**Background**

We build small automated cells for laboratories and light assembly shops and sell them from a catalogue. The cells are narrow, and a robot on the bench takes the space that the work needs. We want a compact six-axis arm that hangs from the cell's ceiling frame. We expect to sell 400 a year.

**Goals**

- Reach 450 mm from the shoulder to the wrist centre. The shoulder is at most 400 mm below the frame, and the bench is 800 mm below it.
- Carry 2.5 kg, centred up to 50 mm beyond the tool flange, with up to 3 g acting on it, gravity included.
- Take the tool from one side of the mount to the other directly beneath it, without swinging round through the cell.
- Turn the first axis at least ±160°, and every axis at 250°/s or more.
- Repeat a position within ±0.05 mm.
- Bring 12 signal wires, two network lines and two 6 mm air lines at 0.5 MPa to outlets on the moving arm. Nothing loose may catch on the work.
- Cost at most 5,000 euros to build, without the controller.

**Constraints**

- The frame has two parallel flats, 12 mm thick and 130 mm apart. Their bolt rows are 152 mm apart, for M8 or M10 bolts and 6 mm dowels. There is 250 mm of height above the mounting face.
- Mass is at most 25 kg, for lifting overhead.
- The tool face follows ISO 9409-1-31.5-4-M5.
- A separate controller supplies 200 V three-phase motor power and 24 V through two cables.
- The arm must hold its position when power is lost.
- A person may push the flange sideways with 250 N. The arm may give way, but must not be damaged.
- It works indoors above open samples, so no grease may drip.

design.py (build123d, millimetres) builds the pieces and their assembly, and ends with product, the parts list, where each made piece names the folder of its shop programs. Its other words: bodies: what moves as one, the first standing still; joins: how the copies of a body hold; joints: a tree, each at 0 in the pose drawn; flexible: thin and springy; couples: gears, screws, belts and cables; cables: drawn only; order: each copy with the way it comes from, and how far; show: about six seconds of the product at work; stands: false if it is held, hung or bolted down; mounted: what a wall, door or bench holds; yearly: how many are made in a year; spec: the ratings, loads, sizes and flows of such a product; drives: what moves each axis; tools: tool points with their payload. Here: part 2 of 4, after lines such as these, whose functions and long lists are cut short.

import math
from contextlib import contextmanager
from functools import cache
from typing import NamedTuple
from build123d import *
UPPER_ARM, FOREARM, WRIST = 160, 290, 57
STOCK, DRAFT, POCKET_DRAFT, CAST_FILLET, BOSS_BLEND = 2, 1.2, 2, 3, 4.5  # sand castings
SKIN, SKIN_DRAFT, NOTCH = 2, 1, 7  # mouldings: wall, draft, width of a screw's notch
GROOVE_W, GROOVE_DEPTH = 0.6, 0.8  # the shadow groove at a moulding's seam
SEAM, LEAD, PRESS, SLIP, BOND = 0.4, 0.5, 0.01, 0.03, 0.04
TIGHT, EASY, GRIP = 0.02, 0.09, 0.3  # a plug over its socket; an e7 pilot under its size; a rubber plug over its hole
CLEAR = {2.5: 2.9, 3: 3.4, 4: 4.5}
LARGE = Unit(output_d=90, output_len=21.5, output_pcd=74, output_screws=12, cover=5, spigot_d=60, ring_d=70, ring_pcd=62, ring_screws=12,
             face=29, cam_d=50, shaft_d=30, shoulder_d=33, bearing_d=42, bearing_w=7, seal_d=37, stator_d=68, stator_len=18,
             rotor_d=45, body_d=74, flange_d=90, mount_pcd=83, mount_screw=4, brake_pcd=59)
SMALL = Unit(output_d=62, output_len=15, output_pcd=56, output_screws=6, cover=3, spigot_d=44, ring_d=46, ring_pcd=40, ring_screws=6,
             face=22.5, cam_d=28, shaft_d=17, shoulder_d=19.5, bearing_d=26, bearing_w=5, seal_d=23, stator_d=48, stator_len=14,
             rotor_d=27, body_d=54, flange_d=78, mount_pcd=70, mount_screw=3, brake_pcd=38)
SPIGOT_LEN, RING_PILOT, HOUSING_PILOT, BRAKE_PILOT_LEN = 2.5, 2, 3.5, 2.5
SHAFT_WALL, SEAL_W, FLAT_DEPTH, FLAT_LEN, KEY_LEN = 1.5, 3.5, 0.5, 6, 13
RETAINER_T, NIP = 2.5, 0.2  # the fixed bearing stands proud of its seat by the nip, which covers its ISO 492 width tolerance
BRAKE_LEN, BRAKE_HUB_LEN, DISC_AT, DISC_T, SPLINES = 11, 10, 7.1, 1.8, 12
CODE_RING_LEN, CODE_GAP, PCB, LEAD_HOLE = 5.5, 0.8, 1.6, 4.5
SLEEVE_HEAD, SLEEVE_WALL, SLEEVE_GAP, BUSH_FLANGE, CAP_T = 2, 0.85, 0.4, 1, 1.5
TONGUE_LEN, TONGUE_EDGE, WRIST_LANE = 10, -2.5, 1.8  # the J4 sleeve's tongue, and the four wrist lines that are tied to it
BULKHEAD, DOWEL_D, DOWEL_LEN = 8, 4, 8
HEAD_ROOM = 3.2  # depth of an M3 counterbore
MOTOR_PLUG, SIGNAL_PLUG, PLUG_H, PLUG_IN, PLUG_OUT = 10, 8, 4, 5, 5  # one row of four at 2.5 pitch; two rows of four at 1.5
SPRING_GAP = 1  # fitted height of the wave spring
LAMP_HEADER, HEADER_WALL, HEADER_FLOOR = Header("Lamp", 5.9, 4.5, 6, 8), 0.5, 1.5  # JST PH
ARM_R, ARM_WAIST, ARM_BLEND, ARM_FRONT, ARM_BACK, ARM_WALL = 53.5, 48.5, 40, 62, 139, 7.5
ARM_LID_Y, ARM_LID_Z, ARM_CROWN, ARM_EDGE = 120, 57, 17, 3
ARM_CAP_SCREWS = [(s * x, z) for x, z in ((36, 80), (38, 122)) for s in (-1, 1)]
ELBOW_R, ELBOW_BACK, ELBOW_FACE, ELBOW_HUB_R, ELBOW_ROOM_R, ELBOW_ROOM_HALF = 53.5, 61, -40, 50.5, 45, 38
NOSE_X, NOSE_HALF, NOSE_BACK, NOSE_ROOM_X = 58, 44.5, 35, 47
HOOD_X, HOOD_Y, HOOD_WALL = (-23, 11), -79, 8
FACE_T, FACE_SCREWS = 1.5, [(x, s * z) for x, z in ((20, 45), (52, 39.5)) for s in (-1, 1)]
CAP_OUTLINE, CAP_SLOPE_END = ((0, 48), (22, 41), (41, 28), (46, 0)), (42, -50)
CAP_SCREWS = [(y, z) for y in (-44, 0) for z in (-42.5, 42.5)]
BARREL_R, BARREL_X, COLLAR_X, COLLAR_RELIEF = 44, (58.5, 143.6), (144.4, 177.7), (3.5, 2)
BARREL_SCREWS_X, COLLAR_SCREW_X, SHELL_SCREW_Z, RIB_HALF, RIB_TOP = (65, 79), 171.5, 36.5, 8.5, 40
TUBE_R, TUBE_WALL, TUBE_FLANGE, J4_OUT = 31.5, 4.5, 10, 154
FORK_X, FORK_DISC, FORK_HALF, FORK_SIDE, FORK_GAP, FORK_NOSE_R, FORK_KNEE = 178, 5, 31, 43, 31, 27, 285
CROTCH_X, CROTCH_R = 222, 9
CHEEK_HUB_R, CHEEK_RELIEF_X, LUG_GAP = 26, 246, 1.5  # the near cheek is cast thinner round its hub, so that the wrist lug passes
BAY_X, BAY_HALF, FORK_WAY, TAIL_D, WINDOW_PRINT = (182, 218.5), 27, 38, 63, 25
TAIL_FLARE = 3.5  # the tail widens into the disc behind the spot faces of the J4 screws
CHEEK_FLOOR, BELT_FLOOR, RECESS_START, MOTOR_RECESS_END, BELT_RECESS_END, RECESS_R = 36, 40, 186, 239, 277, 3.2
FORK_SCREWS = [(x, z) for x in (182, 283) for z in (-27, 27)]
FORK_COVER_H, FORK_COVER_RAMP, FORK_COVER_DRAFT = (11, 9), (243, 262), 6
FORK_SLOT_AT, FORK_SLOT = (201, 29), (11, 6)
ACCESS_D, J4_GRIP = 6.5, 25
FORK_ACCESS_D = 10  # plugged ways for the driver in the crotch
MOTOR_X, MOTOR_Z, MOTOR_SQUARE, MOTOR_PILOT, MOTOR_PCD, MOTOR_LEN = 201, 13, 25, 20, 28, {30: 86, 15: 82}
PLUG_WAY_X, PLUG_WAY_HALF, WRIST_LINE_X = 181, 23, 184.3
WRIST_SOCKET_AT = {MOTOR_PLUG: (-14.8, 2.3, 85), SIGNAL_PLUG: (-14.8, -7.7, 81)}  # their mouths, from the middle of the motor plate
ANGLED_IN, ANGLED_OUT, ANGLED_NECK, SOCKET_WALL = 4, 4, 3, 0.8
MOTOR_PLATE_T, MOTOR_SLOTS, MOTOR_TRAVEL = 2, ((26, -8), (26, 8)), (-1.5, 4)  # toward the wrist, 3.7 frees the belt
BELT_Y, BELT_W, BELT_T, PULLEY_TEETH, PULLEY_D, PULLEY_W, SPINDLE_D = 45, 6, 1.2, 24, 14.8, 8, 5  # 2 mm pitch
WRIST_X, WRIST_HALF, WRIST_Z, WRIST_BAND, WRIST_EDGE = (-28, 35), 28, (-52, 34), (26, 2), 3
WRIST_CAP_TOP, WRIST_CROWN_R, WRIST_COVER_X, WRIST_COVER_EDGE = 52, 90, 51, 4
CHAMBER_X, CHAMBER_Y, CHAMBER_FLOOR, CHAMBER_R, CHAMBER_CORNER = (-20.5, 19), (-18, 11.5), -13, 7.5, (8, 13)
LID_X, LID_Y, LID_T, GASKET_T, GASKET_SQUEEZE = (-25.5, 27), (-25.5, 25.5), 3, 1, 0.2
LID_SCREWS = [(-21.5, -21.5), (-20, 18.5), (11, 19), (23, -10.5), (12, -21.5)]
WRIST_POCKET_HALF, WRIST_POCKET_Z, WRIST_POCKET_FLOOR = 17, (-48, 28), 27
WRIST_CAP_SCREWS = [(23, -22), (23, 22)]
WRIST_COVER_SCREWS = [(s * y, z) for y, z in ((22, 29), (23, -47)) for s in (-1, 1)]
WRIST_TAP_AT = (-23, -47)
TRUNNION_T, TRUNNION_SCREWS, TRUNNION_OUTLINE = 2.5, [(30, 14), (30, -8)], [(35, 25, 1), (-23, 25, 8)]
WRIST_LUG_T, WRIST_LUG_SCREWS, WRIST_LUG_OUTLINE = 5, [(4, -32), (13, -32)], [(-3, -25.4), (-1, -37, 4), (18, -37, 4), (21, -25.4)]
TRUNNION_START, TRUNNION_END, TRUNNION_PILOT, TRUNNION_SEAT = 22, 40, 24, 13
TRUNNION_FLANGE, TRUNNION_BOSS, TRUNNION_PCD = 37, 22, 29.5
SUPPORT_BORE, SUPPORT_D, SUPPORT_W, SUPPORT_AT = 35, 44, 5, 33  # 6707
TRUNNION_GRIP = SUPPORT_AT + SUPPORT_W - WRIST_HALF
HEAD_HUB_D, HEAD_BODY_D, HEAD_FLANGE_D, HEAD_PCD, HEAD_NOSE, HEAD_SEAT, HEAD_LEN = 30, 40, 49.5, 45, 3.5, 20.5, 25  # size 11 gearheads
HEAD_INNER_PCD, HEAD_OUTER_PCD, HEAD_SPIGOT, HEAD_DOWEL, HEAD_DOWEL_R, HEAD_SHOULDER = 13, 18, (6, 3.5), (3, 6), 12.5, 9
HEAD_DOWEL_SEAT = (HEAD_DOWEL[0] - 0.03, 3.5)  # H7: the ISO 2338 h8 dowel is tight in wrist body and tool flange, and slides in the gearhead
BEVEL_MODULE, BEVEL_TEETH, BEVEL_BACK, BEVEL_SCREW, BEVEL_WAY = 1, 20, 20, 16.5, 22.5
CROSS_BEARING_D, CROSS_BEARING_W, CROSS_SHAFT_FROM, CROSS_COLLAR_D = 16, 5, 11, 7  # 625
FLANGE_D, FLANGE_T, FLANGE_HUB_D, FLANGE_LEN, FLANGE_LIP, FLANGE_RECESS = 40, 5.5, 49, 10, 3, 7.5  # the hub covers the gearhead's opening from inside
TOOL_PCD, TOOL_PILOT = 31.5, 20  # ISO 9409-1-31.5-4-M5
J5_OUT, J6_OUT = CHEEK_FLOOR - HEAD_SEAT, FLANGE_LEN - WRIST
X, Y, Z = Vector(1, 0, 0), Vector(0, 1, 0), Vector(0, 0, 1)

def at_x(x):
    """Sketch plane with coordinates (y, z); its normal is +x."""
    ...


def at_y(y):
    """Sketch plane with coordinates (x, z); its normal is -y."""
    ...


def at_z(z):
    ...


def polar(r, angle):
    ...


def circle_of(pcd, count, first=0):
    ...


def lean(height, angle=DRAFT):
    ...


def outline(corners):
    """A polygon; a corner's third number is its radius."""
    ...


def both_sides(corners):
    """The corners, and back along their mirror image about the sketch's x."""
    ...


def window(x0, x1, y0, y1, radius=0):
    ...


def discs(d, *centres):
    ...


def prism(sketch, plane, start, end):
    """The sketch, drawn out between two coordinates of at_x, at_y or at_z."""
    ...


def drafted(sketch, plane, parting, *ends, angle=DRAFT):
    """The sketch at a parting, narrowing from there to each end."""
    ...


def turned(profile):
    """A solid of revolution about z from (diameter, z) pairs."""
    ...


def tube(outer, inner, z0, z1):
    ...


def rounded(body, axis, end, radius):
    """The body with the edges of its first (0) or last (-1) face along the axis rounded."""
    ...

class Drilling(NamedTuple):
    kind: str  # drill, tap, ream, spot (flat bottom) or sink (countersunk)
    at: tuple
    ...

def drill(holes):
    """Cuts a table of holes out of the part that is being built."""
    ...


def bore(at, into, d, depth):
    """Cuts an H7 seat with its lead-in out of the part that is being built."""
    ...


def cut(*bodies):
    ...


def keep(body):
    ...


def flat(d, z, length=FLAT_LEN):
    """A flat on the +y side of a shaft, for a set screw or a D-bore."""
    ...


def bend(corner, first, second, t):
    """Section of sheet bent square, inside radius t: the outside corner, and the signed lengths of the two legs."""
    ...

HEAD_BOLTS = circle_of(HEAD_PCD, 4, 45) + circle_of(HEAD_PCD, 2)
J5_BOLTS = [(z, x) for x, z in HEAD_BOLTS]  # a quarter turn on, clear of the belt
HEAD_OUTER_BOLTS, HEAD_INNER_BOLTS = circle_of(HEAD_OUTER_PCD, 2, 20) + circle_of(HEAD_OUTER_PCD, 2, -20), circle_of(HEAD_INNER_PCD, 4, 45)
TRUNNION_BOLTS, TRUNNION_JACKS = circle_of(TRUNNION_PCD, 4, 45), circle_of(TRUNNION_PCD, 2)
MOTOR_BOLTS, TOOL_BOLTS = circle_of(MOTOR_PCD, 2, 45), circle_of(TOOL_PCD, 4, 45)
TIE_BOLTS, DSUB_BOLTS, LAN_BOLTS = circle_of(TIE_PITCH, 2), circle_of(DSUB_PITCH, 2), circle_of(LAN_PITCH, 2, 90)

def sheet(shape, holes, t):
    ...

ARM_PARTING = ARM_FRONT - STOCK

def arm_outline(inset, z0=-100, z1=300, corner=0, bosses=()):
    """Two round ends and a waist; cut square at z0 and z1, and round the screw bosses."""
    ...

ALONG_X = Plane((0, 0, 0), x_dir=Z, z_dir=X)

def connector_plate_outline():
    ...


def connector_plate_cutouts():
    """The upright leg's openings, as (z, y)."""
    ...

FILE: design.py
@cache
def make_connector_plate():
    with BuildPart() as plate:
        add(prism(bend((HOOD_X[1], ELBOW_FACE), NOSE_X - HOOD_X[1], HOOD_Y - ELBOW_FACE, FACE_T), at_z, -60, 60))
        keep(prism(connector_plate_outline(), at_y, -90, 0))
        cut(prism(discs(CLEAR[4], *FACE_SCREWS), at_y, -90, 0))
        extrude(Plane((HOOD_X[1] + FACE_T, 0, 0), x_dir=Z, z_dir=-X) * connector_plate_cutouts(), FACE_T, dir=-X, mode=Mode.SUBTRACT)
    return plate.part


# ======================================================================== fork, parted on z = 0
def cheek_outline(inset=0):
    """Straight sides, and flanks that run tangent into the round nose."""
    half, r = FORK_HALF - inset, FORK_NOSE_R - inset
    touch = math.degrees(math.atan2(half, FORK_KNEE - FOREARM) - math.acos(r / math.hypot(half, FORK_KNEE - FOREARM)))
    x, z = polar(r, touch)
    with BuildSketch() as sketch:
        with BuildLine():
            Polyline((FOREARM + x, z), (FORK_KNEE, half), (FORK_X + inset, half), (FORK_X + inset, -half), (FORK_KNEE, -half), (FOREARM + x, -z))
            ThreePointArc((FOREARM + x, -z), (FOREARM + r, 0), (FOREARM + x, z))
        make_face()
    return sketch.sketch


@cache
def fork_outside():
    side, gap = FORK_SIDE + STOCK, FORK_GAP - STOCK
    with BuildPart() as slot:
        lip = [(CROTCH_X - lean(FORK_HALF), FORK_HALF + 0.5, CROTCH_R), (FORK_X + 20, FORK_HALF + 0.5), (FORK_X + 20, 50), (350, 50)]
        add(prism(outline([(CROTCH_X, 0), *both_sides(lip)]), at_y, -50, 50))
        keep(prism(outline([(s * (gap + lean(abs(z))), s * z) for s in (1, -1) for z in (-50, 0, 50)]), at_x, FORK_X, 350))
    with BuildPart() as relief:
        floor, high = WRIST_HALF + WRIST_LUG_T + LUG_GAP, FORK_HALF + 1
        deep = floor + lean(high)
        way = outline([(CHEEK_RELIEF_X - 20, 10 - deep), (CHEEK_RELIEF_X, -deep, 8), (350, -deep), (350, 0), (CHEEK_RELIEF_X - 20, 0)])
        add([drafted(way, at_z, s * high, 0) for s in (-1, 1)])
        hub = [(0, 0), (2 * CHEEK_HUB_R, 0), (2 * CHEEK_HUB_R, floor - 0.3, 2), (2 * CHEEK_HUB_R + 10, deep + 0.2), (0, deep + 0.2)]
        cut(Plane((FOREARM, 0, 0), z_dir=-Y) * turned(hub))
    with BuildPart() as disc:
        rim = [(FORK_X, 50), (FORK_X + FORK_DISC - 0.4, 50), (FORK_X + FORK_DISC + 1, FORK_HALF - 0.2, 4), (FORK_X + 15, FORK_HALF - 0.2)]
        add(prism(discs(2 * BARREL_R), at_x, FORK_X, FORK_X + 15))
        keep(prism(outline(both_sides(rim)), at_y, -50, 50))
    with BuildPart() as fork:
        add(prism(cheek_outline(), at_y, -side - 1, side + 1))
        add(disc.part)
        keep(drafted(window(FORK_X, 350, -side, side), at_z, 0, -50, 50))
        cut(slot.part, relief.part)
        add(ALONG_X * turned([(0, J4_OUT - 5), (TAIL_D, J4_OUT - 5), (TAIL_D, FORK_X - TAIL_FLARE, CAST_FILLET),
                              (TAIL_D + 2 * (TAIL_FLARE + 1.5), FORK_X + 1.5), (0, FORK_X + 2)]))
        add(drafted(window(COLLAR_SCREW_X - 5.5, FORK_X + 3, -RIB_HALF - lean(TUBE_R), RIB_HALF + lean(TUBE_R)), at_z, 0, -RIB_TOP, RIB_TOP))
        keep(drafted(window(J4_OUT - STOCK - 0.5, 350, -60, 60), at_z, 0, -50, 50))
    return fork.part


@cache
def fork_core():
    """The bay of the two wrist motors, with prints through the tail and the two motor windows."""
    with BuildPart() as core:
        bay = drafted(window(*BAY_X, -FORK_GAP, FORK_GAP, 4), at_z, 0, -BAY_HALF, BAY_HALF)
        add(rounded(rounded(bay, Axis.Z, 0, CAST_FILLET), Axis.Z, -1, CAST_FILLET))
        reach, high = FORK_SIDE + STOCK + WINDOW_PRINT, BAY_HALF + 0.5 - STOCK
        prints = drafted(window(RECESS_START + STOCK, BAY_X[1] - STOCK, -reach, reach, 4), at_z, 0, -high, high)
        add(rounded(rounded(prints, Axis.Z, 0, CAST_FILLET), Axis.Z, -1, CAST_FILLET))
        add(ALONG_X * turned([(0, J4_OUT - 41), (FORK_WAY, J4_OUT - 40), (FORK_WAY, BAY_X[0] + 5), (0, BAY_X[0] + 5)]))
    return core.part


def belt_recess():
    with BuildSketch() as sketch:
        add([window(RECESS_START, BELT_RECESS_END, -BAY_HALF - 0.5, BAY_HALF + 0.5, RECESS_R), discs(HEAD_FLANGE_D + 0.5, (FOREARM, 0))])
    return sketch.sketch


def motor_recess():
    return window(RECESS_START, MOTOR_RECESS_END, -BAY_HALF - 0.5, BAY_HALF + 0.5, RECESS_R)


def motor_window():
    """Takes the face of one motor and the tail of the other."""
    return window(RECESS_START, BAY_X[1] + 0.2, -BAY_HALF - 0.5, BAY_HALF + 0.5, RECESS_R)


def plug_way():
    """Room behind the motors for their sockets and lines, over the whole stroke of the plates."""
    return window(PLUG_WAY_X, RECESS_START + 5, -PLUG_WAY_HALF, PLUG_WAY_HALF, RECESS_R)


def fork_gap():
    return window(CROTCH_X + 0.5, 350, -FORK_GAP, FORK_GAP, 8.5)


def fork_slot(side):
    with BuildSketch() as sketch, Locations((FORK_SLOT_AT[0], side * FORK_SLOT_AT[1])):
        SlotOverall(*FORK_SLOT)
    return sketch.sketch


J4_BOLTS = [polar(SMALL.output_pcd / 2, angle) for angle in (30, 150, 210, 330)]


def fork_holes():
    return [*(Drilling("spot", (CROTCH_X + 1, y, z), -X, FORK_ACCESS_D, CROTCH_X + 1 - J4_OUT - J4_GRIP) for y, z in J4_BOLTS),
            *(Drilling("drill", (J4_OUT, y, z), X, CLEAR[3], J4_GRIP) for y, z in J4_BOLTS),
            Drilling("ream", (J4_OUT, SMALL.dowel_r, 0), X, DOWEL_D, DOWEL_LEN / 2 + 0.5, True),
            *(Drilling("tap", (COLLAR_SCREW_X, -RIB_HALF, s * SHELL_SCREW_Z), Y, 3, 2 * RIB_HALF) for s in (-1, 1)),
            *(Drilling("tap", (x, s * FORK_SIDE, z), -s * Y, 3, 7.5, True) for x, z in FORK_SCREWS for s in (-1, 1)),
            *(Drilling("tap", (MOTOR_X + x, s * CHEEK_FLOOR, s * (MOTOR_Z + z)), -s * Y, 4, 9)  # through the cheek
              for x, z in MOTOR_SLOTS for s in (-1, 1)),
            *(Drilling("tap", (FOREARM + x, CHEEK_FLOOR, z), -Y, 2.5, CHEEK_FLOOR - FORK_GAP) for x, z in J5_BOLTS)]


@cache
def make_fork():
    with BuildPart() as fork:
        add(fork_outside())
        cut(fork_core())
        keep(prism(window(J4_OUT, 350, -FORK_SIDE, FORK_SIDE), at_z, -50, 50))
        cut(prism(fork_gap(), at_z, -50, 50))
        for s in (-1, 1):
            cut(prism(belt_recess(), at_y, s * BELT_FLOOR, s * FORK_SIDE))
            cut(prism(motor_recess(), at_y, s * CHEEK_FLOOR, s * FORK_SIDE))
            cut(prism(motor_window(), at_y, s * (FORK_GAP - 4), s * FORK_SIDE))
            cut(prism(plug_way(), at_y, s * (FORK_GAP - 4), s * FORK_SIDE))
            cut(prism(fork_slot(s), at_z, s * (BAY_HALF - 2), s * FORK_HALF))
        cut(prism(discs(HEAD_FLANGE_D + 0.5, (FOREARM, 0)), at_y, CHEEK_FLOOR, FORK_SIDE))
        bore((J4_OUT, 0, 0), X, SMALL.spigot_d, SPIGOT_LEN + 0.5)
        # bored in line; the support bearing's outer ring slides in its seat, so that only the gearhead places the wrist
        bore((FOREARM, CHEEK_FLOOR, 0), -Y, HEAD_BODY_D, CHEEK_FLOOR)
        bore((FOREARM, -BELT_FLOOR, 0), Y, SUPPORT_D, BELT_FLOOR)
        drill(fork_holes())
    return fork.part


@cache
def make_motor_plate():
    """Slides along the forearm in its slots to tension the belt."""
    with BuildSketch() as holes:
        add([discs(MOTOR_PILOT + 0.2), discs(CLEAR[3], *MOTOR_BOLTS)])
        with Locations(*((x - sum(MOTOR_TRAVEL) / 2, y) for x, y in MOTOR_SLOTS)):
            SlotCenterToCenter(MOTOR_TRAVEL[1] - MOTOR_TRAVEL[0], CLEAR[4])
    return sheet(window(-13.2, 33, -13.2, 14, 2), holes.sketch, MOTOR_PLATE_T)


# ======================================================================== wrist
def wrist_body_holes():
    return [*(Drilling("drill", (x, J5_OUT, z), -Y, CLEAR[3], J5_OUT - CHAMBER_Y[1]) for x, z in HEAD_OUTER_BOLTS),
            Drilling("ream", (0, CHAMBER_Y[1], 0), Y, HEAD_SPIGOT[0], J5_OUT - CHAMBER_Y[1]),
            Drilling("ream", (0, J5_OUT, HEAD_DOWEL_R), -Y, *HEAD_DOWEL_SEAT, True),
            *(Drilling("tap", (x, y, J6_OUT + HEAD_LEN), Z, 2.5, 6.2, True) for x, y in HEAD_BOLTS),
            *(Drilling("tap", (x, -WRIST_HALF, z), Y, 3, 6.5, True) for x, z in TRUNNION_SCREWS),
            *(Drilling("tap", (x, -WRIST_HALF, z), Y, 3, 10) for x, z in WRIST_LUG_SCREWS),
            *(Drilling("tap", (x, -WRIST_HALF, z), Y, 2.5, 6.8, True) for x, z in TRUNNION_BOLTS),
            Drilling("tap", (WRIST_TAP_AT[0], -WRIST_HALF, WRIST_TAP_AT[1]), Y, 4, 6, True),
            *(Drilling("tap", (x, y, WRIST_Z[1]), -Z, 3, 7.5, True) for x, y in WRIST_CAP_SCREWS + LID_SCREWS),
            Drilling("tap", (WRIST_POCKET_FLOOR, 0, 0), -X, 4, WRIST_POCKET_FLOOR - CHAMBER_X[1]),  # grease port
            *(Drilling("tap", (WRIST_X[1], y, z), -X, 3, 7, True) for y, z in WRIST_COVER_SCREWS)]


def wrist_plan(inset=0, front=WRIST_X[1]):
    x, y = WRIST_X[0] + inset, WRIST_HALF - inset
    return outline([(x, -y, WRIST_EDGE + 1 - inset), (front, -y), (front, y), (x, y, WRIST_EDGE + 1 - inset)])


def bevel_chamber():
    """One corner is cut off, so that the gasket keeps its width beside the wrist cap's screw."""
    (x0, x1), (y0, y1), (along, across) = CHAMBER_X, CHAMBER_Y, CHAMBER_CORNER
    return outline([(x, y, CHAMBER_R) for x, y in ((x0, y0), (x1 - along, y0), (x1, y0 + across), (x1, y1), (x0, y1))])


def wrist_pocket():
    """Takes weight out under the front cover, as (y, z)."""
    return window(-WRIST_POCKET_HALF, WRIST_POCKET_HALF, *WRIST_POCKET_Z, CHAMBER_R)

def lid_outline():
    """Cut back round the screw recesses of the wrist cap."""
    with BuildSketch() as sketch:
        add(window(*LID_X, *LID_Y, 2))
        for x, y in WRIST_CAP_SCREWS:
            add(window(x - 6, 50, y - math.copysign(6, y), 2 * y, 5.4), mode=Mode.SUBTRACT)
    return sketch.sketch


@cache
def make_chamber_lid():
    return sheet(lid_outline(), discs(CLEAR[3], *LID_SCREWS), LID_T)


@cache
def make_chamber_gasket():
    return sheet(lid_outline(), [discs(CLEAR[3], *LID_SCREWS), bevel_chamber()], GASKET_T)


@cache
def make_wrist_body():
    with BuildPart() as body:
        add(prism(wrist_plan(), at_z, *WRIST_Z))
        keep(prism(outline([(WRIST_X[0], WRIST_Z[0], WRIST_EDGE), (50, WRIST_Z[0]), (50, 50), (WRIST_X[0], 50)]), at_y, -50, 50))
        cut(*(prism(window(-50, 50, s * (WRIST_HALF - WRIST_BAND[1]), s * 50), at_z, WRIST_BAND[0], WRIST_Z[1]) for s in (-1, 1)))
        cut(prism(bevel_chamber(), at_z, CHAMBER_FLOOR, WRIST_Z[1]), prism(wrist_pocket(), at_x, WRIST_POCKET_FLOOR, WRIST_X[1]))
        # J5 output on the far side; the trunnion's seat on the near side, in line with the output's pilot
        cut(prism(discs(HEAD_BODY_D + 1), at_y, J5_OUT + HEAD_NOSE - 1, WRIST_HALF), prism(discs(HEAD_HUB_D + 1), at_y, J5_OUT, WRIST_HALF))
        bore((0, -WRIST_HALF, 0), Y, TRUNNION_PILOT, TRUNNION_SEAT)
        # J6 gearhead from below
        bore((0, 0, WRIST_Z[0]), Z, HEAD_FLANGE_D + 0.5, J6_OUT + HEAD_SEAT - WRIST_Z[0])
        cut(prism(discs(HEAD_FLANGE_D), at_z, WRIST_Z[0], J6_OUT + HEAD_LEN))
        cut(prism(discs(BEVEL_WAY), at_z, WRIST_Z[0], CHAMBER_FLOOR))
        drill(wrist_body_holes())
    return body.part


def trunnion_plate_holes():
    return [Drilling("sink", (x, z, TRUNNION_T), -Z, CLEAR[3], TRUNNION_T) for x, z in TRUNNION_SCREWS]


@cache
def make_trunnion_plate():
    """Closes the gap to the near cheek round the trunnion. z points out of the wrist."""
    with BuildPart() as plate:
        add(sheet(outline(both_sides(TRUNNION_OUTLINE)), discs(TRUNNION_FLANGE + 1), TRUNNION_T))
        drill(trunnion_plate_holes())
    return plate.part


def wrist_lug_outline():
    with BuildSketch() as sketch:
        add(outline(WRIST_LUG_OUTLINE))
        Circle(CHEEK_HUB_R + LUG_GAP, mode=Mode.SUBTRACT)
    return sketch.sketch


def wrist_lug_holes():
    return [Drilling(kind, (x, z, WRIST_LUG_T), -Z, d, depth) for kind, d, depth in (("spot", 6, HEAD_ROOM), ("drill", CLEAR[3], WRIST_LUG_T))
            for x, z in WRIST_LUG_SCREWS]


@cache
def make_wrist_lug():
    """Stands under the trunnion plate, and swings round the hub of the near cheek."""
    with BuildPart() as lug:
        extrude(wrist_lug_outline(), WRIST_LUG_T)
        drill(wrist_lug_holes())
    return lug.part


def trunnion_profile():
    """Carries the wrist in the near cheek, and the J6 cross shaft on a bearing at each end. z is the distance from the wrist's centre."""
    flange, boss, start, end, seat, c = TRUNNION_FLANGE, TRUNNION_BOSS, TRUNNION_START, TRUNNION_END, CROSS_BEARING_D, LEAD
    pilot, journal, face = TRUNNION_PILOT - PRESS, SUPPORT_BORE + PRESS, WRIST_HALF + TRUNNION_GRIP
    first, second = start + CROSS_BEARING_W, end - CROSS_BEARING_W - SPRING_GAP
    return ([(pilot - 2 * c, start), (pilot, start + c), (pilot, WRIST_HALF), (flange, WRIST_HALF), (flange, SUPPORT_AT), (journal, SUPPORT_AT),
             (journal, face - c), (journal - 2 * c, face), (boss, face), (boss, end - c), (boss - 2 * c, end)],
            [(seat + 2 * c, start), (seat, start + c), (seat, first), (seat - 3, first), (seat - 3, second), (seat, second), (seat, end - c), (seat + 2 * c, end)])


def trunnion_holes():
    """The screws lie inside the support bearing's bore, and two jacking threads draw the whole unit out with its bearing on."""
    return [*(Drilling("drill", (x, y, WRIST_HALF), Z, CLEAR[2.5], TRUNNION_GRIP) for x, y in TRUNNION_BOLTS),
            *(Drilling("tap", (x, y, WRIST_HALF), Z, 3, TRUNNION_GRIP) for x, y in TRUNNION_JACKS)]


@cache
def make_trunnion():
    return lathe_part(*trunnion_profile(), trunnion_holes())


def cross_shaft_profile():
    """z is the distance from the wrist's centre."""
    d, end, collar = SPINDLE_D - PRESS, BELT_Y + PULLEY_W / 2, BELT_Y - PULLEY_W / 2
    return [(d - 0.6, CROSS_SHAFT_FROM), (d, CROSS_SHAFT_FROM + 0.3), (d, TRUNNION_END), (CROSS_COLLAR_D, TRUNNION_END),
            (CROSS_COLLAR_D, collar), (d, collar), (d, end - 0.3), (d - 0.6, end)], [(0, CROSS_SHAFT_FROM), (0, end)]


def lathe_part(outer, inner, holes=(), flats=()):
    """A turned piece from its outer and inner contour, both in rising z."""
    with BuildPart() as part:
        with BuildSketch(Plane.XZ):
            Polygon(*((d / 2, z) for d, z in outer + inner[::-1]), align=None)
        revolve(axis=Axis.Z)
        if flats:
            cut(*flats)
        if holes:
            drill(holes)
    return part.part


@cache
def make_cross_shaft():
    return lathe_part(*cross_shaft_profile(), flats=[flat(SPINDLE_D, z) for z in (BEVEL_SCREW, BELT_Y)])


def bevel_spacer_profile():
    """Takes a mitre gear's thrust. Each is faced to give its gear the mounting distance, gauged from the flange of trunnion or gearhead."""
    return [[(d, BEVEL_BACK), (d, TRUNNION_START)] for d in (CROSS_COLLAR_D + 0.5, SPINDLE_D + 0.1)]


@cache
def make_bevel_spacer():
    return lathe_part(*bevel_spacer_profile())


def tool_flange_profile():
    top = FLANGE_LEN + FLANGE_LIP
    return ([(FLANGE_D - 2 * LEAD, 0), (FLANGE_D, LEAD), (FLANGE_D, FLANGE_T), (FLANGE_HUB_D - 2 * LEAD, FLANGE_T), (FLANGE_HUB_D, FLANGE_T + LEAD),
             (FLANGE_HUB_D, top - LEAD), (FLANGE_HUB_D - 2 * LEAD, top)],
            [(TOOL_PILOT + 2 * LEAD, 0), (TOOL_PILOT, LEAD), (TOOL_PILOT, FLANGE_RECESS), (7, FLANGE_RECESS), (7, FLANGE_LEN),
             (HEAD_HUB_D, FLANGE_LEN), (HEAD_HUB_D, top - LEAD), (HEAD_HUB_D + 2 * LEAD, top)])


def tool_flange_holes():
    return [*(Drilling("tap", (x, y, 0), Z, 5, FLANGE_LEN + FLANGE_LIP) for x, y in TOOL_BOLTS),
            Drilling("ream", (0, HEAD_DOWEL_R, FLANGE_LEN), -Z, *HEAD_DOWEL_SEAT, True),
            Drilling("ream", (TOOL_PCD / 2, 0, 0), Z, 5, 6, True),
            *(Drilling("drill", (x, y, FLANGE_RECESS), Z, CLEAR[3], FLANGE_LEN - FLANGE_RECESS) for x, y in HEAD_INNER_BOLTS)]


@cache
def make_tool_flange():
    return lathe_part(*tool_flange_profile(), tool_flange_holes())


# ======================================================================== moulded covers: drawn along +z, the rim on z = 0
def notch(at, out, inset, floor=0, length=0):
    """A screw's recess, open toward the angle out; grown by inset, it shapes the wall round it."""
    half, low = NOTCH / 2 + inset, floor + SKIN - inset - (inset > 0 and floor == 0)
    shape = window(-half - lean(60, SKIN_DRAFT), 60, -half - length / 2 - lean(60, SKIN_DRAFT), half + length / 2 + lean(60, SKIN_DRAFT), half + 0.5)
    return Location(at, out) * rounded(drafted(shape, at_z, low + 60, low, angle=SKIN_DRAFT), Axis.Z, 0, 0.6)


def moulding(form, screws, floor=0):
    """An even skin on the form, with a hole in each screw's recess."""
    with BuildPart() as cover:
        add(form(0))
        cut(form(SKIN))
        cut(prism(discs(CLEAR[3], *screws), at_z, floor, floor + SKIN))
    return cover.part


@cache
def upper_arm_cap_form(inset):
    """A crowned lid over the upper arm's back, with a skirt round the J3 motor. y points toward J2."""
    drop, top = ARM_PARTING - ARM_LID_Y, ARM_BACK - ARM_LID_Y
    with BuildPart() as form:
        add(rounded(drafted(Rot(0, 0, 180) * arm_outline(inset), at_z, drop, top - inset), Axis.Z, -1, ARM_CROWN - inset))
        end, hem = -ARM_LID_Z - SEAM - inset, ARM_FRONT - ARM_LID_Y
        keep(prism(outline([(end, 0), (end - lean(30), 30), (-300, 30), (-300, hem), (-UPPER_ARM - SEAM, hem), (-UPPER_ARM - SEAM - lean(hem), 0)]), at_x, -60, 60))
        cut(*(notch((x, -z), 0 if x > 0 else 180, inset) for x, z in ARM_CAP_SCREWS))
    return form.part


@cache
def make_upper_arm_cap():
    return moulding(upper_arm_cap_form, [(x, -z) for x, z in ARM_CAP_SCREWS])


@cache
def elbow_cap_form(inset):
    """Closes the back of the elbow: x along J3, y across, z away from the forearm."""
    side = [(half - inset * f, depth - inset * g) for (depth, half), (f, g) in zip(CAP_OUTLINE, ((1.05, 0), (0.9, 0.45), (0.55, 0.95), (0, 1)))]
    flank = [side[0], (*side[1], 60 - inset), (*side[2], 14 - inset)]
    back = ELBOW_BACK - inset
    with BuildPart() as form:
        add(prism(outline([*flank, (*side[3], 90), *((-p[0], *p[1:]) for p in reversed(flank)), (-side[0][0] - 3, -10), (side[0][0] + 3, -10)]), at_x, -100, 100))
        slope = (CAP_SLOPE_END[1] - HOOD_Y) / CAP_SLOPE_END[0]
        front = HOOD_Y + inset * math.hypot(1, slope)
        keep(prism(outline([(front, 0), (front + 60 * slope, 60), (back - lean(60), 60), (back, 0)]), at_y, -60, 60))
        ends = [f for f in form.faces() if abs(f.normal_at().X) > 0.5]
        fillet([e for f in ends for e in f.edges() if e.center().Z > 1], 3 - inset)
        cut(*(notch((y, z), math.copysign(90, z), inset) for y, z in CAP_SCREWS))
    return form.part


def elbow_cap_reliefs():
    """The groove at the seam, and the arch where the end wall rides over the J3 hub."""
    half = CAP_OUTLINE[0][1] - GROOVE_DEPTH
    with BuildPart() as reliefs:
        with BuildSketch():
            add(window(HOOD_Y - 5, ELBOW_BACK + 5, -half - 5, half + 5))
            add(window(HOOD_Y + 1.5 * GROOVE_DEPTH, 100, -half, half, 2), mode=Mode.SUBTRACT)
        extrude(amount=GROOVE_W)
        add(prism(discs(2 * ELBOW_HUB_R, (0, HOOD_X[0])), at_x, ELBOW_BACK - 5, ELBOW_BACK + 5))
    return reliefs.part


@cache
def make_elbow_cap():
    with BuildPart() as cap:
        add(moulding(elbow_cap_form, CAP_SCREWS))
        cut(elbow_cap_reliefs())
    return cap.part


def shell_form(span, screws_x, inset):
    """Half of a forearm sleeve, with a screw pocket at each edge."""
    with BuildPart() as form:
        add(prism(discs(2 * (BARREL_R - inset)), at_x, span[0] - 5, span[1] + 5))
        keep(drafted(window(span[0] - 2 * inset, span[1] + 2 * inset, -60, 60), at_z, 0, 60, angle=SKIN_DRAFT / 2 + 0.1))
        middle, length = (screws_x[0] + screws_x[-1]) / 2, screws_x[-1] - screws_x[0]
        cut(*(notch((middle, s * SHELL_SCREW_Z), s * 90, inset, RIB_HALF, length) for s in (-1, 1)))
    return form.part


def barrel_shell_form(inset):
    return shell_form(BARREL_X, BARREL_SCREWS_X, inset)


def collar_shell_form(inset):
    return shell_form(COLLAR_X, (COLLAR_SCREW_X,), inset)


BARREL_SCREWS = [(x, s * SHELL_SCREW_Z) for x in BARREL_SCREWS_X for s in (-1, 1)]
COLLAR_SCREWS = [(COLLAR_SCREW_X, s * SHELL_SCREW_Z) for s in (-1, 1)]


def shell_grooves():
    """Each half shell has half of the groove at both seams."""
    with BuildPart() as grooves:
        extrude(window(NOSE_X, FORK_X, BARREL_R - GROOVE_DEPTH, BARREL_R + 1), GROOVE_W / 2)
        mirror(about=Plane.XZ)
    return grooves.part


@cache
def make_barrel_shell():
    with BuildPart() as shell:
        add(moulding(barrel_shell_form, BARREL_SCREWS, RIB_HALF))
        cut(shell_grooves())
    return shell.part


def collar_reliefs():
    """A slit in the rim at each corner of the fork, and the grooves."""
    with BuildPart() as reliefs:
        with BuildSketch(), Locations(*((COLLAR_X[1], s * (FORK_HALF - COLLAR_RELIEF[1])) for s in (-1, 1))):
            Rectangle(2 * COLLAR_RELIEF[0], COLLAR_RELIEF[1])
        extrude(amount=BARREL_R)
        add(shell_grooves())
    return reliefs.part


@cache
def make_collar_shell():
    with BuildPart() as shell:
        add(moulding(collar_shell_form, COLLAR_SCREWS, RIB_HALF))
        cut(collar_reliefs())
    return shell.part


@cache
def fork_cover_form(inset):
    high, low = (h - inset for h in FORK_COVER_H)
    with BuildSketch() as shape:
        add(cheek_outline(inset))
        fillet([v for v in shape.vertices() if v.X <= FORK_KNEE], 5 - inset)
    with BuildPart() as form:
        add(drafted(shape.sketch, at_z, 0, high + 1, angle=FORK_COVER_DRAFT))
        cut(prism(outline([(100, high), (FORK_COVER_RAMP[0], high, 10), (FORK_COVER_RAMP[1], low, 10), (350, low), (350, 30), (100, 30)]), at_y, -50, 50))
        walls = [f for f in form.faces() if abs(f.normal_at().Z) < 0.5]
        fillet([e for f in walls for e in f.edges() if e.bounding_box().min.Z > 1], 2.5 - inset)
        cut(*(notch((x, z), math.copysign(135 if x < MOTOR_X else 70, z), inset) for x, z in FORK_SCREWS))
    return form.part


@cache
def make_fork_cover():
    return moulding(fork_cover_form, FORK_SCREWS)


@cache
def wrist_cap_form(inset):
    with BuildPart() as form:
        add(drafted(wrist_plan(inset, WRIST_X[1] - SEAM / 2 - inset), at_z, 0, WRIST_CAP_TOP - WRIST_Z[1] + 1, angle=SKIN_DRAFT))
        keep(prism(discs(2 * (WRIST_CROWN_R - inset), (0, WRIST_CAP_TOP - WRIST_Z[1] - WRIST_CROWN_R)), at_x, -60, 60))
        fillet(form.faces().sort_by(Axis.Z)[-1].edges().sort_by(Axis.X)[:-1], 2.5 - inset)
        cut(*(notch((x, y), math.copysign(90, y), inset) for x, y in WRIST_CAP_SCREWS))
    return form.part


@cache
def make_wrist_cap():
    return moulding(wrist_cap_form, WRIST_CAP_SCREWS)


@cache
def wrist_cover_form(inset):
    """The wrist's front, sloped below; its upper slope follows the crown of the cap. x across, y up."""
    half, high, low, top = WRIST_HALF - inset, WRIST_COVER_X - WRIST_X[1] - inset, WRIST_Z[0] + inset, WRIST_CROWN_R - inset
    r, shift = WRIST_COVER_EDGE + 2.5 - inset, 0.4 * inset
    crown = [(0, 0), (2 * top, 0), (2 * (top - 0.15), 4 - shift, r), (2 * (top - 21 + 1.8 * shift), high, 20 - inset), (0, high)]
    chin = [(low, 0), (low + 0.2, 5 - shift, r), (low + 11 - shift, high, r), (60, high), (60, 0)]
    with BuildPart() as form:
        with Locations((0, WRIST_CAP_TOP - WRIST_CROWN_R)):
            add(turned(crown))
        keep(prism(outline(chin), at_x, -60, 60))
        keep(drafted(window(-half, half, -60, 60), at_z, 0, 30))
        flanks = [f for f in form.faces() if abs(f.normal_at().X) > 0.5]
        fillet([e for f in flanks for e in f.edges() if e.center().Z > 0.1], WRIST_COVER_EDGE - inset)
        cut(*(notch((y, z), 90 - math.copysign(90 if z > 0 else 135, y), inset, length=3 * (z > 0)) for y, z in WRIST_COVER_SCREWS))
    return form.part


@cache
def make_wrist_cover():
    return moulding(wrist_cover_form, WRIST_COVER_SCREWS)


# ======================================================================== actuators: the pieces that the maker turns
def motor_flange_profile(u):
    """Centres the circular spline on one side, the front bearing and the housing on the other."""
    low, top, pilot, seat, c = u.face - RING_PILOT, u.front - NIP, u.stator_d + 3 - SLIP, u.front - u.bearing_w, LEAD
    return ([(u.flange_d - 2 * c, low), (u.flange_d, low + c), (u.flange_d, u.split - c), (u.flange_d - 2 * c, u.split), (pilot, u.split),
             (pilot, top - c), (pilot - 2 * c, top)],
            [(u.ring_d + 2 * c, low), (u.ring_d, low + c), (u.ring_d, u.face), (u.bearing_d - 3, u.face), (u.bearing_d - 3, seat), (u.bearing_d, seat),
             (u.bearing_d, top - c), (u.bearing_d + 2 * c, top)])


def motor_flange_holes(u):
    ring, thick = u.ring_bolts, u.split - u.face + RING_PILOT
    return [*(Drilling("spot", (x, y, u.front), -Z, 6, HEAD_ROOM) for x, y in ring),
            *(Drilling("drill", (x, y, u.front), -Z, CLEAR[3], u.front - u.face) for x, y in ring),
            *(Drilling("tap", (x, y, u.split), -Z, 3, thick) for x, y in u.housing_bolts),
            *(Drilling("tap", (x, y, u.front), -Z, 3, 4.5, True) for x, y in u.retainer_bolts),
            *(Drilling("tap", (x, y, u.split), -Z, 4, thick) if u.mount_screw == 4 else Drilling("drill", (x, y, u.split), -Z, CLEAR[3], thick)
              for x, y in u.mount_bolts)]


def bearing_retainer_holes(u):
    return [Drilling("sink", (x, y, RETAINER_T), -Z, CLEAR[3], RETAINER_T) for x, y in u.retainer_bolts]


@cache
def make_bearing_retainer(u=LARGE):
    """Clamps the front bearing's outer ring, which takes the wave generator's thrust both ways."""
    with BuildSketch() as shape:
        add([discs(u.bearing_d + 6), discs(11, *u.retainer_bolts)])
    with BuildPart() as retainer:
        add(sheet(shape.sketch, discs(u.bearing_d - 2.5), RETAINER_T))
        drill(bearing_retainer_holes(u))
    return retainer.part


def motor_housing_profile(u):
    """A cup for the stator and the rear bearing; its outside is the pilot in the link, its spigot centres the brake."""
    spigot, top = u.brake_pilot - SLIP, u.back + BRAKE_PILOT_LEN
    body, pilot, stop, seat, c = u.body_d - EASY, u.stator_d + 3, u.stator + u.stator_len, u.rear + u.bearing_w + SPRING_GAP, LEAD
    return ([(u.flange_d - 2 * c, u.split), (u.flange_d, u.split + c), (u.flange_d, u.seat - c), (u.flange_d - 2 * c, u.seat), (body, u.seat),
             (body, u.back - 1), (body - 2, u.back), (spigot, u.back), (spigot, top - c), (spigot - 2 * c, top)],
            [(pilot + 2 * c, u.split), (pilot, u.split + c), (pilot, u.front + 0.5), (u.stator_d + 2 * c, u.front + 0.5), (u.stator_d, u.front + 1), (u.stator_d, stop),
             (u.stator_d - 4, stop), (u.stator_d - 4, u.rear), (u.bearing_d + 2 * c, u.rear), (u.bearing_d, u.rear + c), (u.bearing_d, seat),
             (u.bearing_d - 4, seat), (u.bearing_d - 4, top)])


def motor_housing_holes(u):
    pair, thick = u.housing_bolts, u.seat - u.split
    return [*(Drilling("spot", (x, y, u.seat), -Z, 6, HEAD_ROOM) for x, y in pair),
            *(Drilling("drill", (x, y, u.seat), -Z, CLEAR[3], thick) for x, y in pair),
            *(Drilling("drill", (x, y, u.seat), -Z, CLEAR[u.mount_screw], thick) for x, y in u.mount_bolts),
            *(Drilling("tap", (x, y, u.back), -Z, 3, u.back - u.rear) for x, y in u.brake_bolts),
            Drilling("drill", (u.brake_pcd / 2, 0, u.back), -Z, LEAD_HOLE, u.back - u.rear)]  # the stator's leads


def rotor_shaft_profile(u):
    """Bearing seats are tight; wave generator and brake hub slide on from the ends and stop on the inner rings."""
    start, end, loose, tight, way = u.cover + 0.5, u.shaft_end, u.shaft_d - SLIP, u.shaft_d + PRESS, u.shaft_d - 2 * SHAFT_WALL
    first, last, collar = u.front - u.bearing_w, u.rear + u.bearing_w, u.shoulder_d + 2
    return ([(loose - 0.8, start), (loose, start + 0.8), (loose, first - 1), (tight, first), (tight, u.front), (u.shoulder_d, u.front),
             (u.shoulder_d, u.stator), (collar, u.stator), (collar, u.stator + 2), (u.shoulder_d, u.stator + 2), (u.shoulder_d, u.rear - 0.3),
             (u.shoulder_d - 0.6, u.rear), (tight, u.rear), (tight, last), (loose, last + 1), (loose, end - 0.4), (loose - 0.8, end)],
            [(way, start), (way, end)])


def cable_sleeve_profile(u):
    """Turns with the output; its far end runs in the sleeve bush. At J4 it runs on past its head as a tongue."""
    head, low, end, d = u.sleeve_pcd + 7, -SPIGOT_LEN - SLEEVE_HEAD, u.end + 0.7, u.sleeve_d
    outer = [(head - 0.6, low), (head, low + 0.3), (head, -SPIGOT_LEN), (d, -SPIGOT_LEN), (d, end - 0.4), (d - 0.8, end)]
    if u is SMALL:
        return [(d, low - TONGUE_LEN), (d, low), *outer], [(u.way + 0.8, low - TONGUE_LEN), (u.way, low - TONGUE_LEN + 0.8), (u.way, end)]
    return outer, [(u.way + 4, low), (u.way + 1.2, low + 0.6), (u.way, low + 2), (u.way, end)]


def sleeve_bush_profile(u):
    """Bears the sleeve, and gives the harness a flared mouth that stands still. Its flange lies between encoder board and cap."""
    d, seat, low, top, step = u.bush_d - 0.1, u.sleeve_d + 0.15, u.end - PCB - 0.3, u.cap + 1, u.end + BUSH_FLANGE
    return ([(d, low), (d, u.end), (d + 4, u.end), (d + 4, step), (d, step), (d, top - 0.4), (d - 0.8, top)],
            [(seat + 0.6, low), (seat, low + 0.3), (seat, step), (u.way, step), (u.way, top - 2), (u.way + 1.2, top - 0.6), (u.way + 4, top)])


def encoder_cap_profile(u):
    """Its skirt slides on the brake, centres the encoder board and shuts it in."""
    d, skirt, low, roof, c = u.body_d - 2, u.brake_d + 0.05, u.back + BRAKE_LEN - 3, u.cap - CAP_T, LEAD
    return ([(d, low), (d, u.cap - c), (d - 2 * c, u.cap)],
            [(skirt + 2 * c, low), (skirt, low + c), (skirt, roof), (u.bush_d, roof), (u.bush_d, u.cap)])


def encoder_cap_holes(u):
    return [Drilling("drill", (x, y, u.cap), -Z, CLEAR[3], CAP_T) for x, y in u.brake_bolts]


def socket_outline(plug, gap=0):
    w, h = plug / 2 + 1 + gap, PLUG_H / 2 + 1 + gap
    return window(-w, w, -h, h, 1.6 + gap)


def motor_socket(u, plug):
    """The mouth of an actuator's socket; z points out of it. Motor and signal lie on opposite sides."""
    return Location(Plane((u.brake_pcd / 2 * (1 if plug == MOTOR_PLUG else -1), 0, u.cap + PLUG_IN + 1), x_dir=Y, z_dir=Z))


def encoder_cap_windows(u):
    """The motor socket snaps into one; the encoder's socket stands free in the other."""
    return [Location((motor_socket(u, plug).position.X, 0), 90) * socket_outline(plug, gap) for plug, gap in ((MOTOR_PLUG, 0), (SIGNAL_PLUG, 0.4))]


def cable_sleeve_holes(u):
    return [Drilling("drill", (x, y, -SPIGOT_LEN - SLEEVE_HEAD), Z, CLEAR[3], SLEEVE_HEAD) for x, y in u.sleeve_bolts]


@cache
def make_motor_flange(u=LARGE):
    return lathe_part(*motor_flange_profile(u), motor_flange_holes(u))


@cache
def make_motor_housing(u=LARGE):
    return lathe_part(*motor_housing_profile(u), motor_housing_holes(u))


@cache
def make_rotor_shaft(u=LARGE):
    return lathe_part(*rotor_shaft_profile(u), flats=[flat(u.shaft_d, u.cam_screw), flat(u.shaft_d, u.key + KEY_LEN / 2, KEY_LEN)])


@cache
def make_cable_sleeve(u=LARGE):
    low, d = -SPIGOT_LEN - SLEEVE_HEAD, u.sleeve_d
    opening = [prism(window(TONGUE_EDGE, d, -d, d), at_z, low - TONGUE_LEN, low)] if u is SMALL else []
    return lathe_part(*cable_sleeve_profile(u), cable_sleeve_holes(u), opening)


@cache
def make_sleeve_bush(u=LARGE):
    return lathe_part(*sleeve_bush_profile(u))


@cache
def make_encoder_cap(u=LARGE):
    return lathe_part(*encoder_cap_profile(u), encoder_cap_holes(u), [prism(shape, at_z, u.cap - CAP_T, u.cap) for shape in encoder_cap_windows(u)])


# ======================================================================== bought units, drawn to their outer sizes
def unit(*bodies, less=(), holes=()):
    with BuildPart() as part:
        add(list(bodies))
        if less:
            cut(*less)
        if holes:
            drill(holes)
    return part.part


def set_screw_hole(bore_d, hub_d, z):
    return [Drilling("tap", (0, hub_d / 2, z), -Y, 3, (hub_d - bore_d) / 2 + FLAT_DEPTH)]


def race(d, z, depth):
    return [(d, z - depth), (d + 2 * depth, z), (d, z + depth)]


def circular_spline_holes(u):
    return [Drilling("tap", (x, y, u.face), -Z, 3, 8) for x, y in u.ring_bolts]


@cache
def make_circular_spline(u=LARGE):
    """The rigid ring with the inner race of the output bearing, and a groove for the O-ring."""
    way, groove, d = u.cam_d + 1.2, u.cam_d + 4, u.ring_d - SLIP
    return unit(turned([(way, u.cover + 0.5), (d, u.cover + 0.5), *race(d, (u.cover + u.output_len) / 2, 2), (d, u.face), (way, u.face)]),
                less=[tube(groove + 1.4, groove - 1.4, u.face - 0.8, u.face)], holes=circular_spline_holes(u))


def flexspline_holes(u):
    return [*(Drilling("tap", (x, y, 0), Z, 3, u.cover if u is LARGE else 10) for x, y in u.output_bolts),
            *(Drilling("tap", (x, y, -SPIGOT_LEN), Z, 3, 5) for x, y in u.sleeve_bolts),
            Drilling("ream", (0, u.dowel_r, 0), Z, DOWEL_D, DOWEL_LEN / 2)]


@cache
def make_flexspline(u=LARGE):
    """The thin toothed hat with the outer race and the output cover."""
    way, boss, spigot = u.ring_d + 0.05, u.seal_d + 3, u.spigot_d - SLIP
    return unit(turned([(u.sleeve_d + 0.1, -SPIGOT_LEN), (spigot - 1, -SPIGOT_LEN), (spigot, LEAD - SPIGOT_LEN), (spigot, 0), (u.output_d, 0), (u.output_d, u.output_len),
                        (way, u.output_len), *race(way, (u.cover + u.output_len) / 2, 2)[::-1], (way, u.cover), (u.cam_d + 1, u.cover), (u.cam_d + 1, u.face - 0.5),
                        (u.cam_d + 0.1, u.face - 0.5), (u.cam_d + 0.1, u.cover), (boss, u.cover), (boss, u.seal + SEAL_W), (u.seal_d, u.seal + SEAL_W), (u.seal_d, u.seal),
                        (u.shaft_d + 1, u.seal), (u.shaft_d + 1, u.cover), (u.sleeve_d + 0.1, u.cover)]), holes=flexspline_holes(u))


def wave_generator_holes(u):
    return set_screw_hole(u.shaft_d, u.hub_d, u.cam_screw)


@cache
def make_wave_generator(u=LARGE):
    return unit(tube(u.hub_d, u.shaft_d, u.cam_screw - 3, u.face - 7), tube(u.cam_d, u.shaft_d, u.face - 7, u.face - 1),
                tube(u.shoulder_d, u.shaft_d, u.face - 1, u.front - u.bearing_w), holes=wave_generator_holes(u))


@cache
def make_stator(u=LARGE):
    return tube(u.stator_d - BOND, u.rotor_d + 1, u.stator, u.stator + u.stator_len)


@cache
def make_magnet_rotor(u=LARGE):
    return tube(u.rotor_d, u.shoulder_d + BOND, u.stator + 2, u.stator + u.stator_len - 2)


@cache
def make_brake(u=LARGE):
    """Coil body, springs, armature and end plate. It comes off over hub and code ring."""
    return unit(tube(u.brake_d, u.hub_d + 1, u.back, u.back + BRAKE_LEN),
                less=[tube(u.brake_pcd - 6, u.shaft_d, u.back + DISC_AT - 0.1, u.back + DISC_AT + DISC_T + 0.1),
                      tube(u.brake_pilot, u.shaft_d, u.back, u.back + BRAKE_PILOT_LEN + 0.5),
                      prism(discs(CLEAR[3], *u.brake_bolts), at_z, u.back, u.end), prism(discs(LEAD_HOLE, (u.brake_pcd / 2, 0)), at_z, u.back, u.end)])


def brake_spline(u, gap):
    with BuildSketch() as sketch:
        Circle(u.hub_d / 2 + gap)
        with PolarLocations(u.hub_d / 2 + 1, SPLINES):
            Circle(1.8 - gap, mode=Mode.SUBTRACT)
    return sketch.sketch


@cache
def make_brake_disc(u=LARGE):
    """Floats on the hub's spline."""
    low = u.back + DISC_AT
    return unit(prism(discs(u.brake_pcd - 7), at_z, low, low + DISC_T), less=[prism(brake_spline(u, SLIP), at_z, low, low + DISC_T)])


def d_bore(u):
    """Keys a hub to the flat on the rotor shaft's end, and leaves the bond its gap all round."""
    with BuildSketch() as sketch:
        Circle(u.shaft_d / 2)
        add(window(-u.shaft_d, u.shaft_d, (u.shaft_d + BOND) / 2 - FLAT_DEPTH, u.shaft_d), mode=Mode.SUBTRACT)
    return prism(sketch.sketch, at_z, u.key, u.shaft_end)


@cache
def make_brake_hub(u=LARGE):
    """Keyed and bonded; its neck stops on the rear bearing and leaves room for a puller behind the spline."""
    low, spline, top = u.rear + u.bearing_w, u.back + DISC_AT - 1.1, u.back + BRAKE_HUB_LEN
    return unit(prism(discs(u.shoulder_d), at_z, low, spline), prism(brake_spline(u, 0), at_z, spline, top),
                less=[prism(discs(u.shaft_d), at_z, low, u.key + LEAD), d_bore(u)])


@cache
def make_encoder_ring(u=LARGE):
    return unit(prism(discs(u.hub_d - 2), at_z, u.back + BRAKE_HUB_LEN, u.shaft_end), less=[d_bore(u)])


def plug_section(width, height, grip):
    """One corner is cut off as the key. Without grip it is the socket's room."""
    w, h = width / 2 + grip, height / 2 + grip
    return outline([(-w, -h), (w, -h), (w, h - 1.2), (w - 1.2, h), (-w, h)])


@cache
def make_plug(width, grip=TIGHT):
    return prism(plug_section(width, PLUG_H, grip), at_z, -PLUG_IN, PLUG_OUT)

def angled_outlet(width):
    """Where the line leaves an angled plug; z points along it."""
    return Location(Plane((-width / 2 - ANGLED_NECK, 0, ANGLED_OUT / 2), x_dir=Y, z_dir=-X))


@cache
def make_angled_plug(width):
    return unit(prism(plug_section(width, PLUG_H, TIGHT), at_z, -ANGLED_IN, ANGLED_OUT), angled_outlet(width) * prism(discs(3.8), at_z, -ANGLED_NECK, 0))


def board_plug_section(kind, grip):
    return plug_section(kind.length - 2 * HEADER_WALL, kind.width - 2 * HEADER_WALL, grip)


@cache
def make_board_header(kind):
    return unit(prism(window(-kind.length / 2, kind.length / 2, -kind.width / 2, kind.width / 2), at_z, 0, kind.height),
                less=[prism(board_plug_section(kind, 0), at_z, HEADER_FLOOR, kind.height)])


@cache
def make_board_plug(kind):
    """A crimp housing with a rim to pull it by."""
    return unit(prism(board_plug_section(kind, TIGHT), at_z, HEADER_FLOOR, kind.mated), prism(board_plug_section(kind, HEADER_WALL), at_z, kind.mated - 0.8, kind.mated))


@cache
def make_motor_socket():
    """Snaps into a panel up to its collar."""
    seat = -PLUG_IN - 1
    return unit(prism(socket_outline(MOTOR_PLUG, TIGHT), at_z, seat - CAP_T - BUSH_FLANGE, 0), prism(socket_outline(MOTOR_PLUG, 1), at_z, seat, seat + 1),
                less=[make_plug(MOTOR_PLUG, 0)])


@cache
def make_encoder_board(u=LARGE):
    """The reading head on four steel posts, with the signal socket. It is cut back 5 all round the motor's leads."""
    posts, mouth, r = u.brake_bolts, motor_socket(u, SIGNAL_PLUG), u.brake_pcd / 2
    shell = mouth * prism(socket_outline(SIGNAL_PLUG), at_z, u.end - mouth.position.Z, 0)
    return unit(tube(u.brake_d, u.bush_d + 0.6, u.end - PCB, u.end), prism(discs(6, *posts), at_z, u.back + BRAKE_LEN, u.cap - CAP_T), shell,
                less=[prism(discs(CLEAR[3], *posts), at_z, u.back, u.cap), prism(window(r - 7, 2 * r, -9.5, 9.5, 5), at_z, u.back, u.cap), mouth * make_plug(SIGNAL_PLUG, 0)])


@cache
def make_shaft_seal(u=LARGE):
    lip = u.shaft_d - GRIP
    return turned([(u.shaft_d + 1.5, u.seal), (u.seal_d, u.seal), (u.seal_d, u.seal + SEAL_W), (u.seal_d - 2, u.seal + SEAL_W), (u.seal_d - 2, u.seal + 1),
                   (u.shaft_d + 2.6, u.seal + 1), (lip + 1.4, u.seal + 3), (lip, u.seal + 3), (lip, u.seal + 2.4)])


@cache
def make_o_ring(u=LARGE):
    with BuildPart() as ring:
        Torus(u.cam_d / 2 + 2, 0.5)
    return ring.part


@cache
def make_wave_spring(bearing_d):
    return tube(bearing_d - 0.2, bearing_d - 4, 0, SPRING_GAP)  # waved strip, pressed to this ring's height


BEARINGS = {6806: (30, 33.8, 42, 7), 6707: (SUPPORT_BORE, 38, SUPPORT_D, SUPPORT_W), 6803: (17, 19.9, 26, 5), 625: (5, 8.5, 16, 5)}


@cache
def make_bearing_inner(size):
    d, land, _, w = BEARINGS[size]
    return turned([(d, 0), (land, 0), *race(land, w / 2, d / 50), (land, w), (d, w)])


@cache
def make_bearing_outer(size):
    bore_d, land, d, w = BEARINGS[size]
    return turned([(land + 0.04, 0), (d - 0.6, 0), (d, 0.3), (d, w - 0.3), (d - 0.6, w), (land + 0.04, w), *race(land + 0.04, w / 2, bore_d / 50)[::-1]])


def wrist_motor_holes():
    return [Drilling("tap", (x, y, MOTOR_PLATE_T), Z, 3, 6) for x, y in MOTOR_BOLTS]


WRIST_SOCKETS = {plug: Location(Plane(mouth, x_dir=Y, z_dir=Z)) for plug, mouth in WRIST_SOCKET_AT.items()}
MOTOR_PULLEY = CHEEK_FLOOR + MOTOR_PLATE_T - BELT_Y


@cache
def make_wrist_motor(watts):
    """Motor, brake and encoder in a row. Both sockets open toward the tail, where their plugs stand clear of the fork's cheek."""
    half, face = MOTOR_SQUARE / 2, MOTOR_PLATE_T
    shells, rooms = ([at * prism(plug_section(plug, PLUG_H, wall), at_z, -ANGLED_IN - wall, 0) for plug, at in WRIST_SOCKETS.items()] for wall in (SOCKET_WALL, 0))
    return unit(prism(window(-half, half, -half, half, 3), at_z, face, face + MOTOR_LEN[watts]), prism(discs(MOTOR_PILOT), at_z, 0.2, face), *shells,
                less=[prism(discs(SPINDLE_D + 0.05), at_z, 0, 32), prism(discs(12), at_z, 7.95, 28.05), *rooms], holes=wrist_motor_holes())


@cache
def make_wrist_rotor():
    return unit(prism(discs(SPINDLE_D), at_z, MOTOR_PULLEY - PULLEY_W / 2, 31.5), prism(discs(11.5), at_z, 8, 28), less=[flat(SPINDLE_D, MOTOR_PULLEY, PULLEY_W)])


@cache
def make_gearhead_case():
    way, body, flange = HEAD_HUB_D + 0.05, HEAD_BODY_D - SLIP, HEAD_FLANGE_D - SLIP
    return unit(turned([(way, HEAD_NOSE), (body - 1, HEAD_NOSE), (body, HEAD_NOSE + LEAD), (body, HEAD_SEAT), (flange, HEAD_SEAT), (flange, HEAD_LEN - LEAD),
                        (flange - 1, HEAD_LEN), (HEAD_SHOULDER + 0.05, HEAD_LEN), (HEAD_SHOULDER + 0.05, 20.05), (way, 20.05), *race(way, 7.5, 2)[::-1]]),
                less=[prism(discs(CLEAR[2.5], *HEAD_BOLTS), at_z, HEAD_SEAT, HEAD_LEN)])


def gearhead_output_holes():
    return [*(Drilling("tap", (x, y, 0), Z, 3, 7) for x, y in HEAD_INNER_BOLTS + HEAD_OUTER_BOLTS),
            Drilling("ream", (0, HEAD_DOWEL_R, 0), Z, HEAD_DOWEL[0], HEAD_DOWEL[1] / 2)]


@cache
def make_gearhead_output():
    d, pilot, tip = HEAD_HUB_D - SLIP, HEAD_SPIGOT[0] - PRESS, -HEAD_SPIGOT[1]
    return unit(turned([(0, tip), (pilot - 1, tip), (pilot, tip + LEAD), (pilot, 0), (d - 1, 0), (d, LEAD), *race(d, 7.5, 2),
                        (d, 19.5), (SMALL.cam_d + 0.1, 19.5), (SMALL.cam_d + 0.1, 9), (0, 9)]), holes=gearhead_output_holes())


@cache
def make_gearhead_input():
    """Its shoulder is level with the back of the case."""
    end = BELT_Y + PULLEY_W / 2 - J5_OUT
    return unit(prism(discs(SPINDLE_D), at_z, 9.05, end), prism(discs(SMALL.cam_d), at_z, 15, 20), prism(discs(HEAD_SHOULDER), at_z, 20, HEAD_LEN),
                less=[flat(SPINDLE_D, end - 3.5, 7)])


def pulley_holes():
    return set_screw_hole(SPINDLE_D, PULLEY_D, 0)


@cache
def make_pulley():
    inner = PULLEY_W / 2 - 0.8
    with BuildPart() as pulley:
        add(tube(PULLEY_D, SPINDLE_D, -inner, inner))
        cut(prism(discs(1.15, *circle_of(PULLEY_D - 0.35, PULLEY_TEETH)), at_z, -inner, inner))
        add([tube(PULLEY_D + 3.2, SPINDLE_D, s * inner, s * PULLEY_W / 2) for s in (-1, 1)])
        drill(pulley_holes())
    return pulley.part


@cache
def make_belt():
    span = math.hypot(FOREARM - MOTOR_X, MOTOR_Z)
    with BuildPart() as belt:
        with BuildSketch():
            SlotCenterToCenter(span, PULLEY_D + 2 * BELT_T)
            SlotCenterToCenter(span, PULLEY_D, mode=Mode.SUBTRACT)
        extrude(amount=BELT_W / 2, both=True)
    return belt.part


def bevel_gear_holes():
    return set_screw_hole(SPINDLE_D, 12, BEVEL_SCREW)


@cache
def make_bevel_gear():
    """A mitre gear with its apex at the origin."""
    r, toe, k = BEVEL_MODULE * BEVEL_TEETH / 2, 0.7, BEVEL_MODULE * math.sqrt(0.5)
    flank = [(-1.5, 0.95), (-0.5, 0.87), (0, 0.74), (0.5, 0.55), (1, 0.31)]  # height over the pitch cone, half thickness
    heel = [Vector(r + k * h, s * w * BEVEL_MODULE, r - k * h) for s in (1, -1) for h, w in flank[::s]]
    root = (2 * (r - 1.25 * k), r + 1.25 * k)
    with BuildPart() as gear:
        add(turned([(SPINDLE_D, root[1] * toe), (root[0] * toe, root[1] * toe), root, (root[0] - 3, root[1] + 1.5), (12, root[1] + 1.5), (12, BEVEL_BACK), (SPINDLE_D, BEVEL_BACK)]))
        with PolarLocations(0, BEVEL_TEETH):
            add(Solid.make_loft([Wire.make_polygon([p * f for p in heel]) for f in (toe + 0.01, 0.99)], True))
        drill(bevel_gear_holes())
    return gear.part


def hexagon(across):
    return outline(circle_of(across / math.cos(math.pi / 6), 6))


def dsub_holes():
    return [Drilling("tap", (x, y, 0), -Z, 3, 4) for x, y in DSUB_BOLTS]
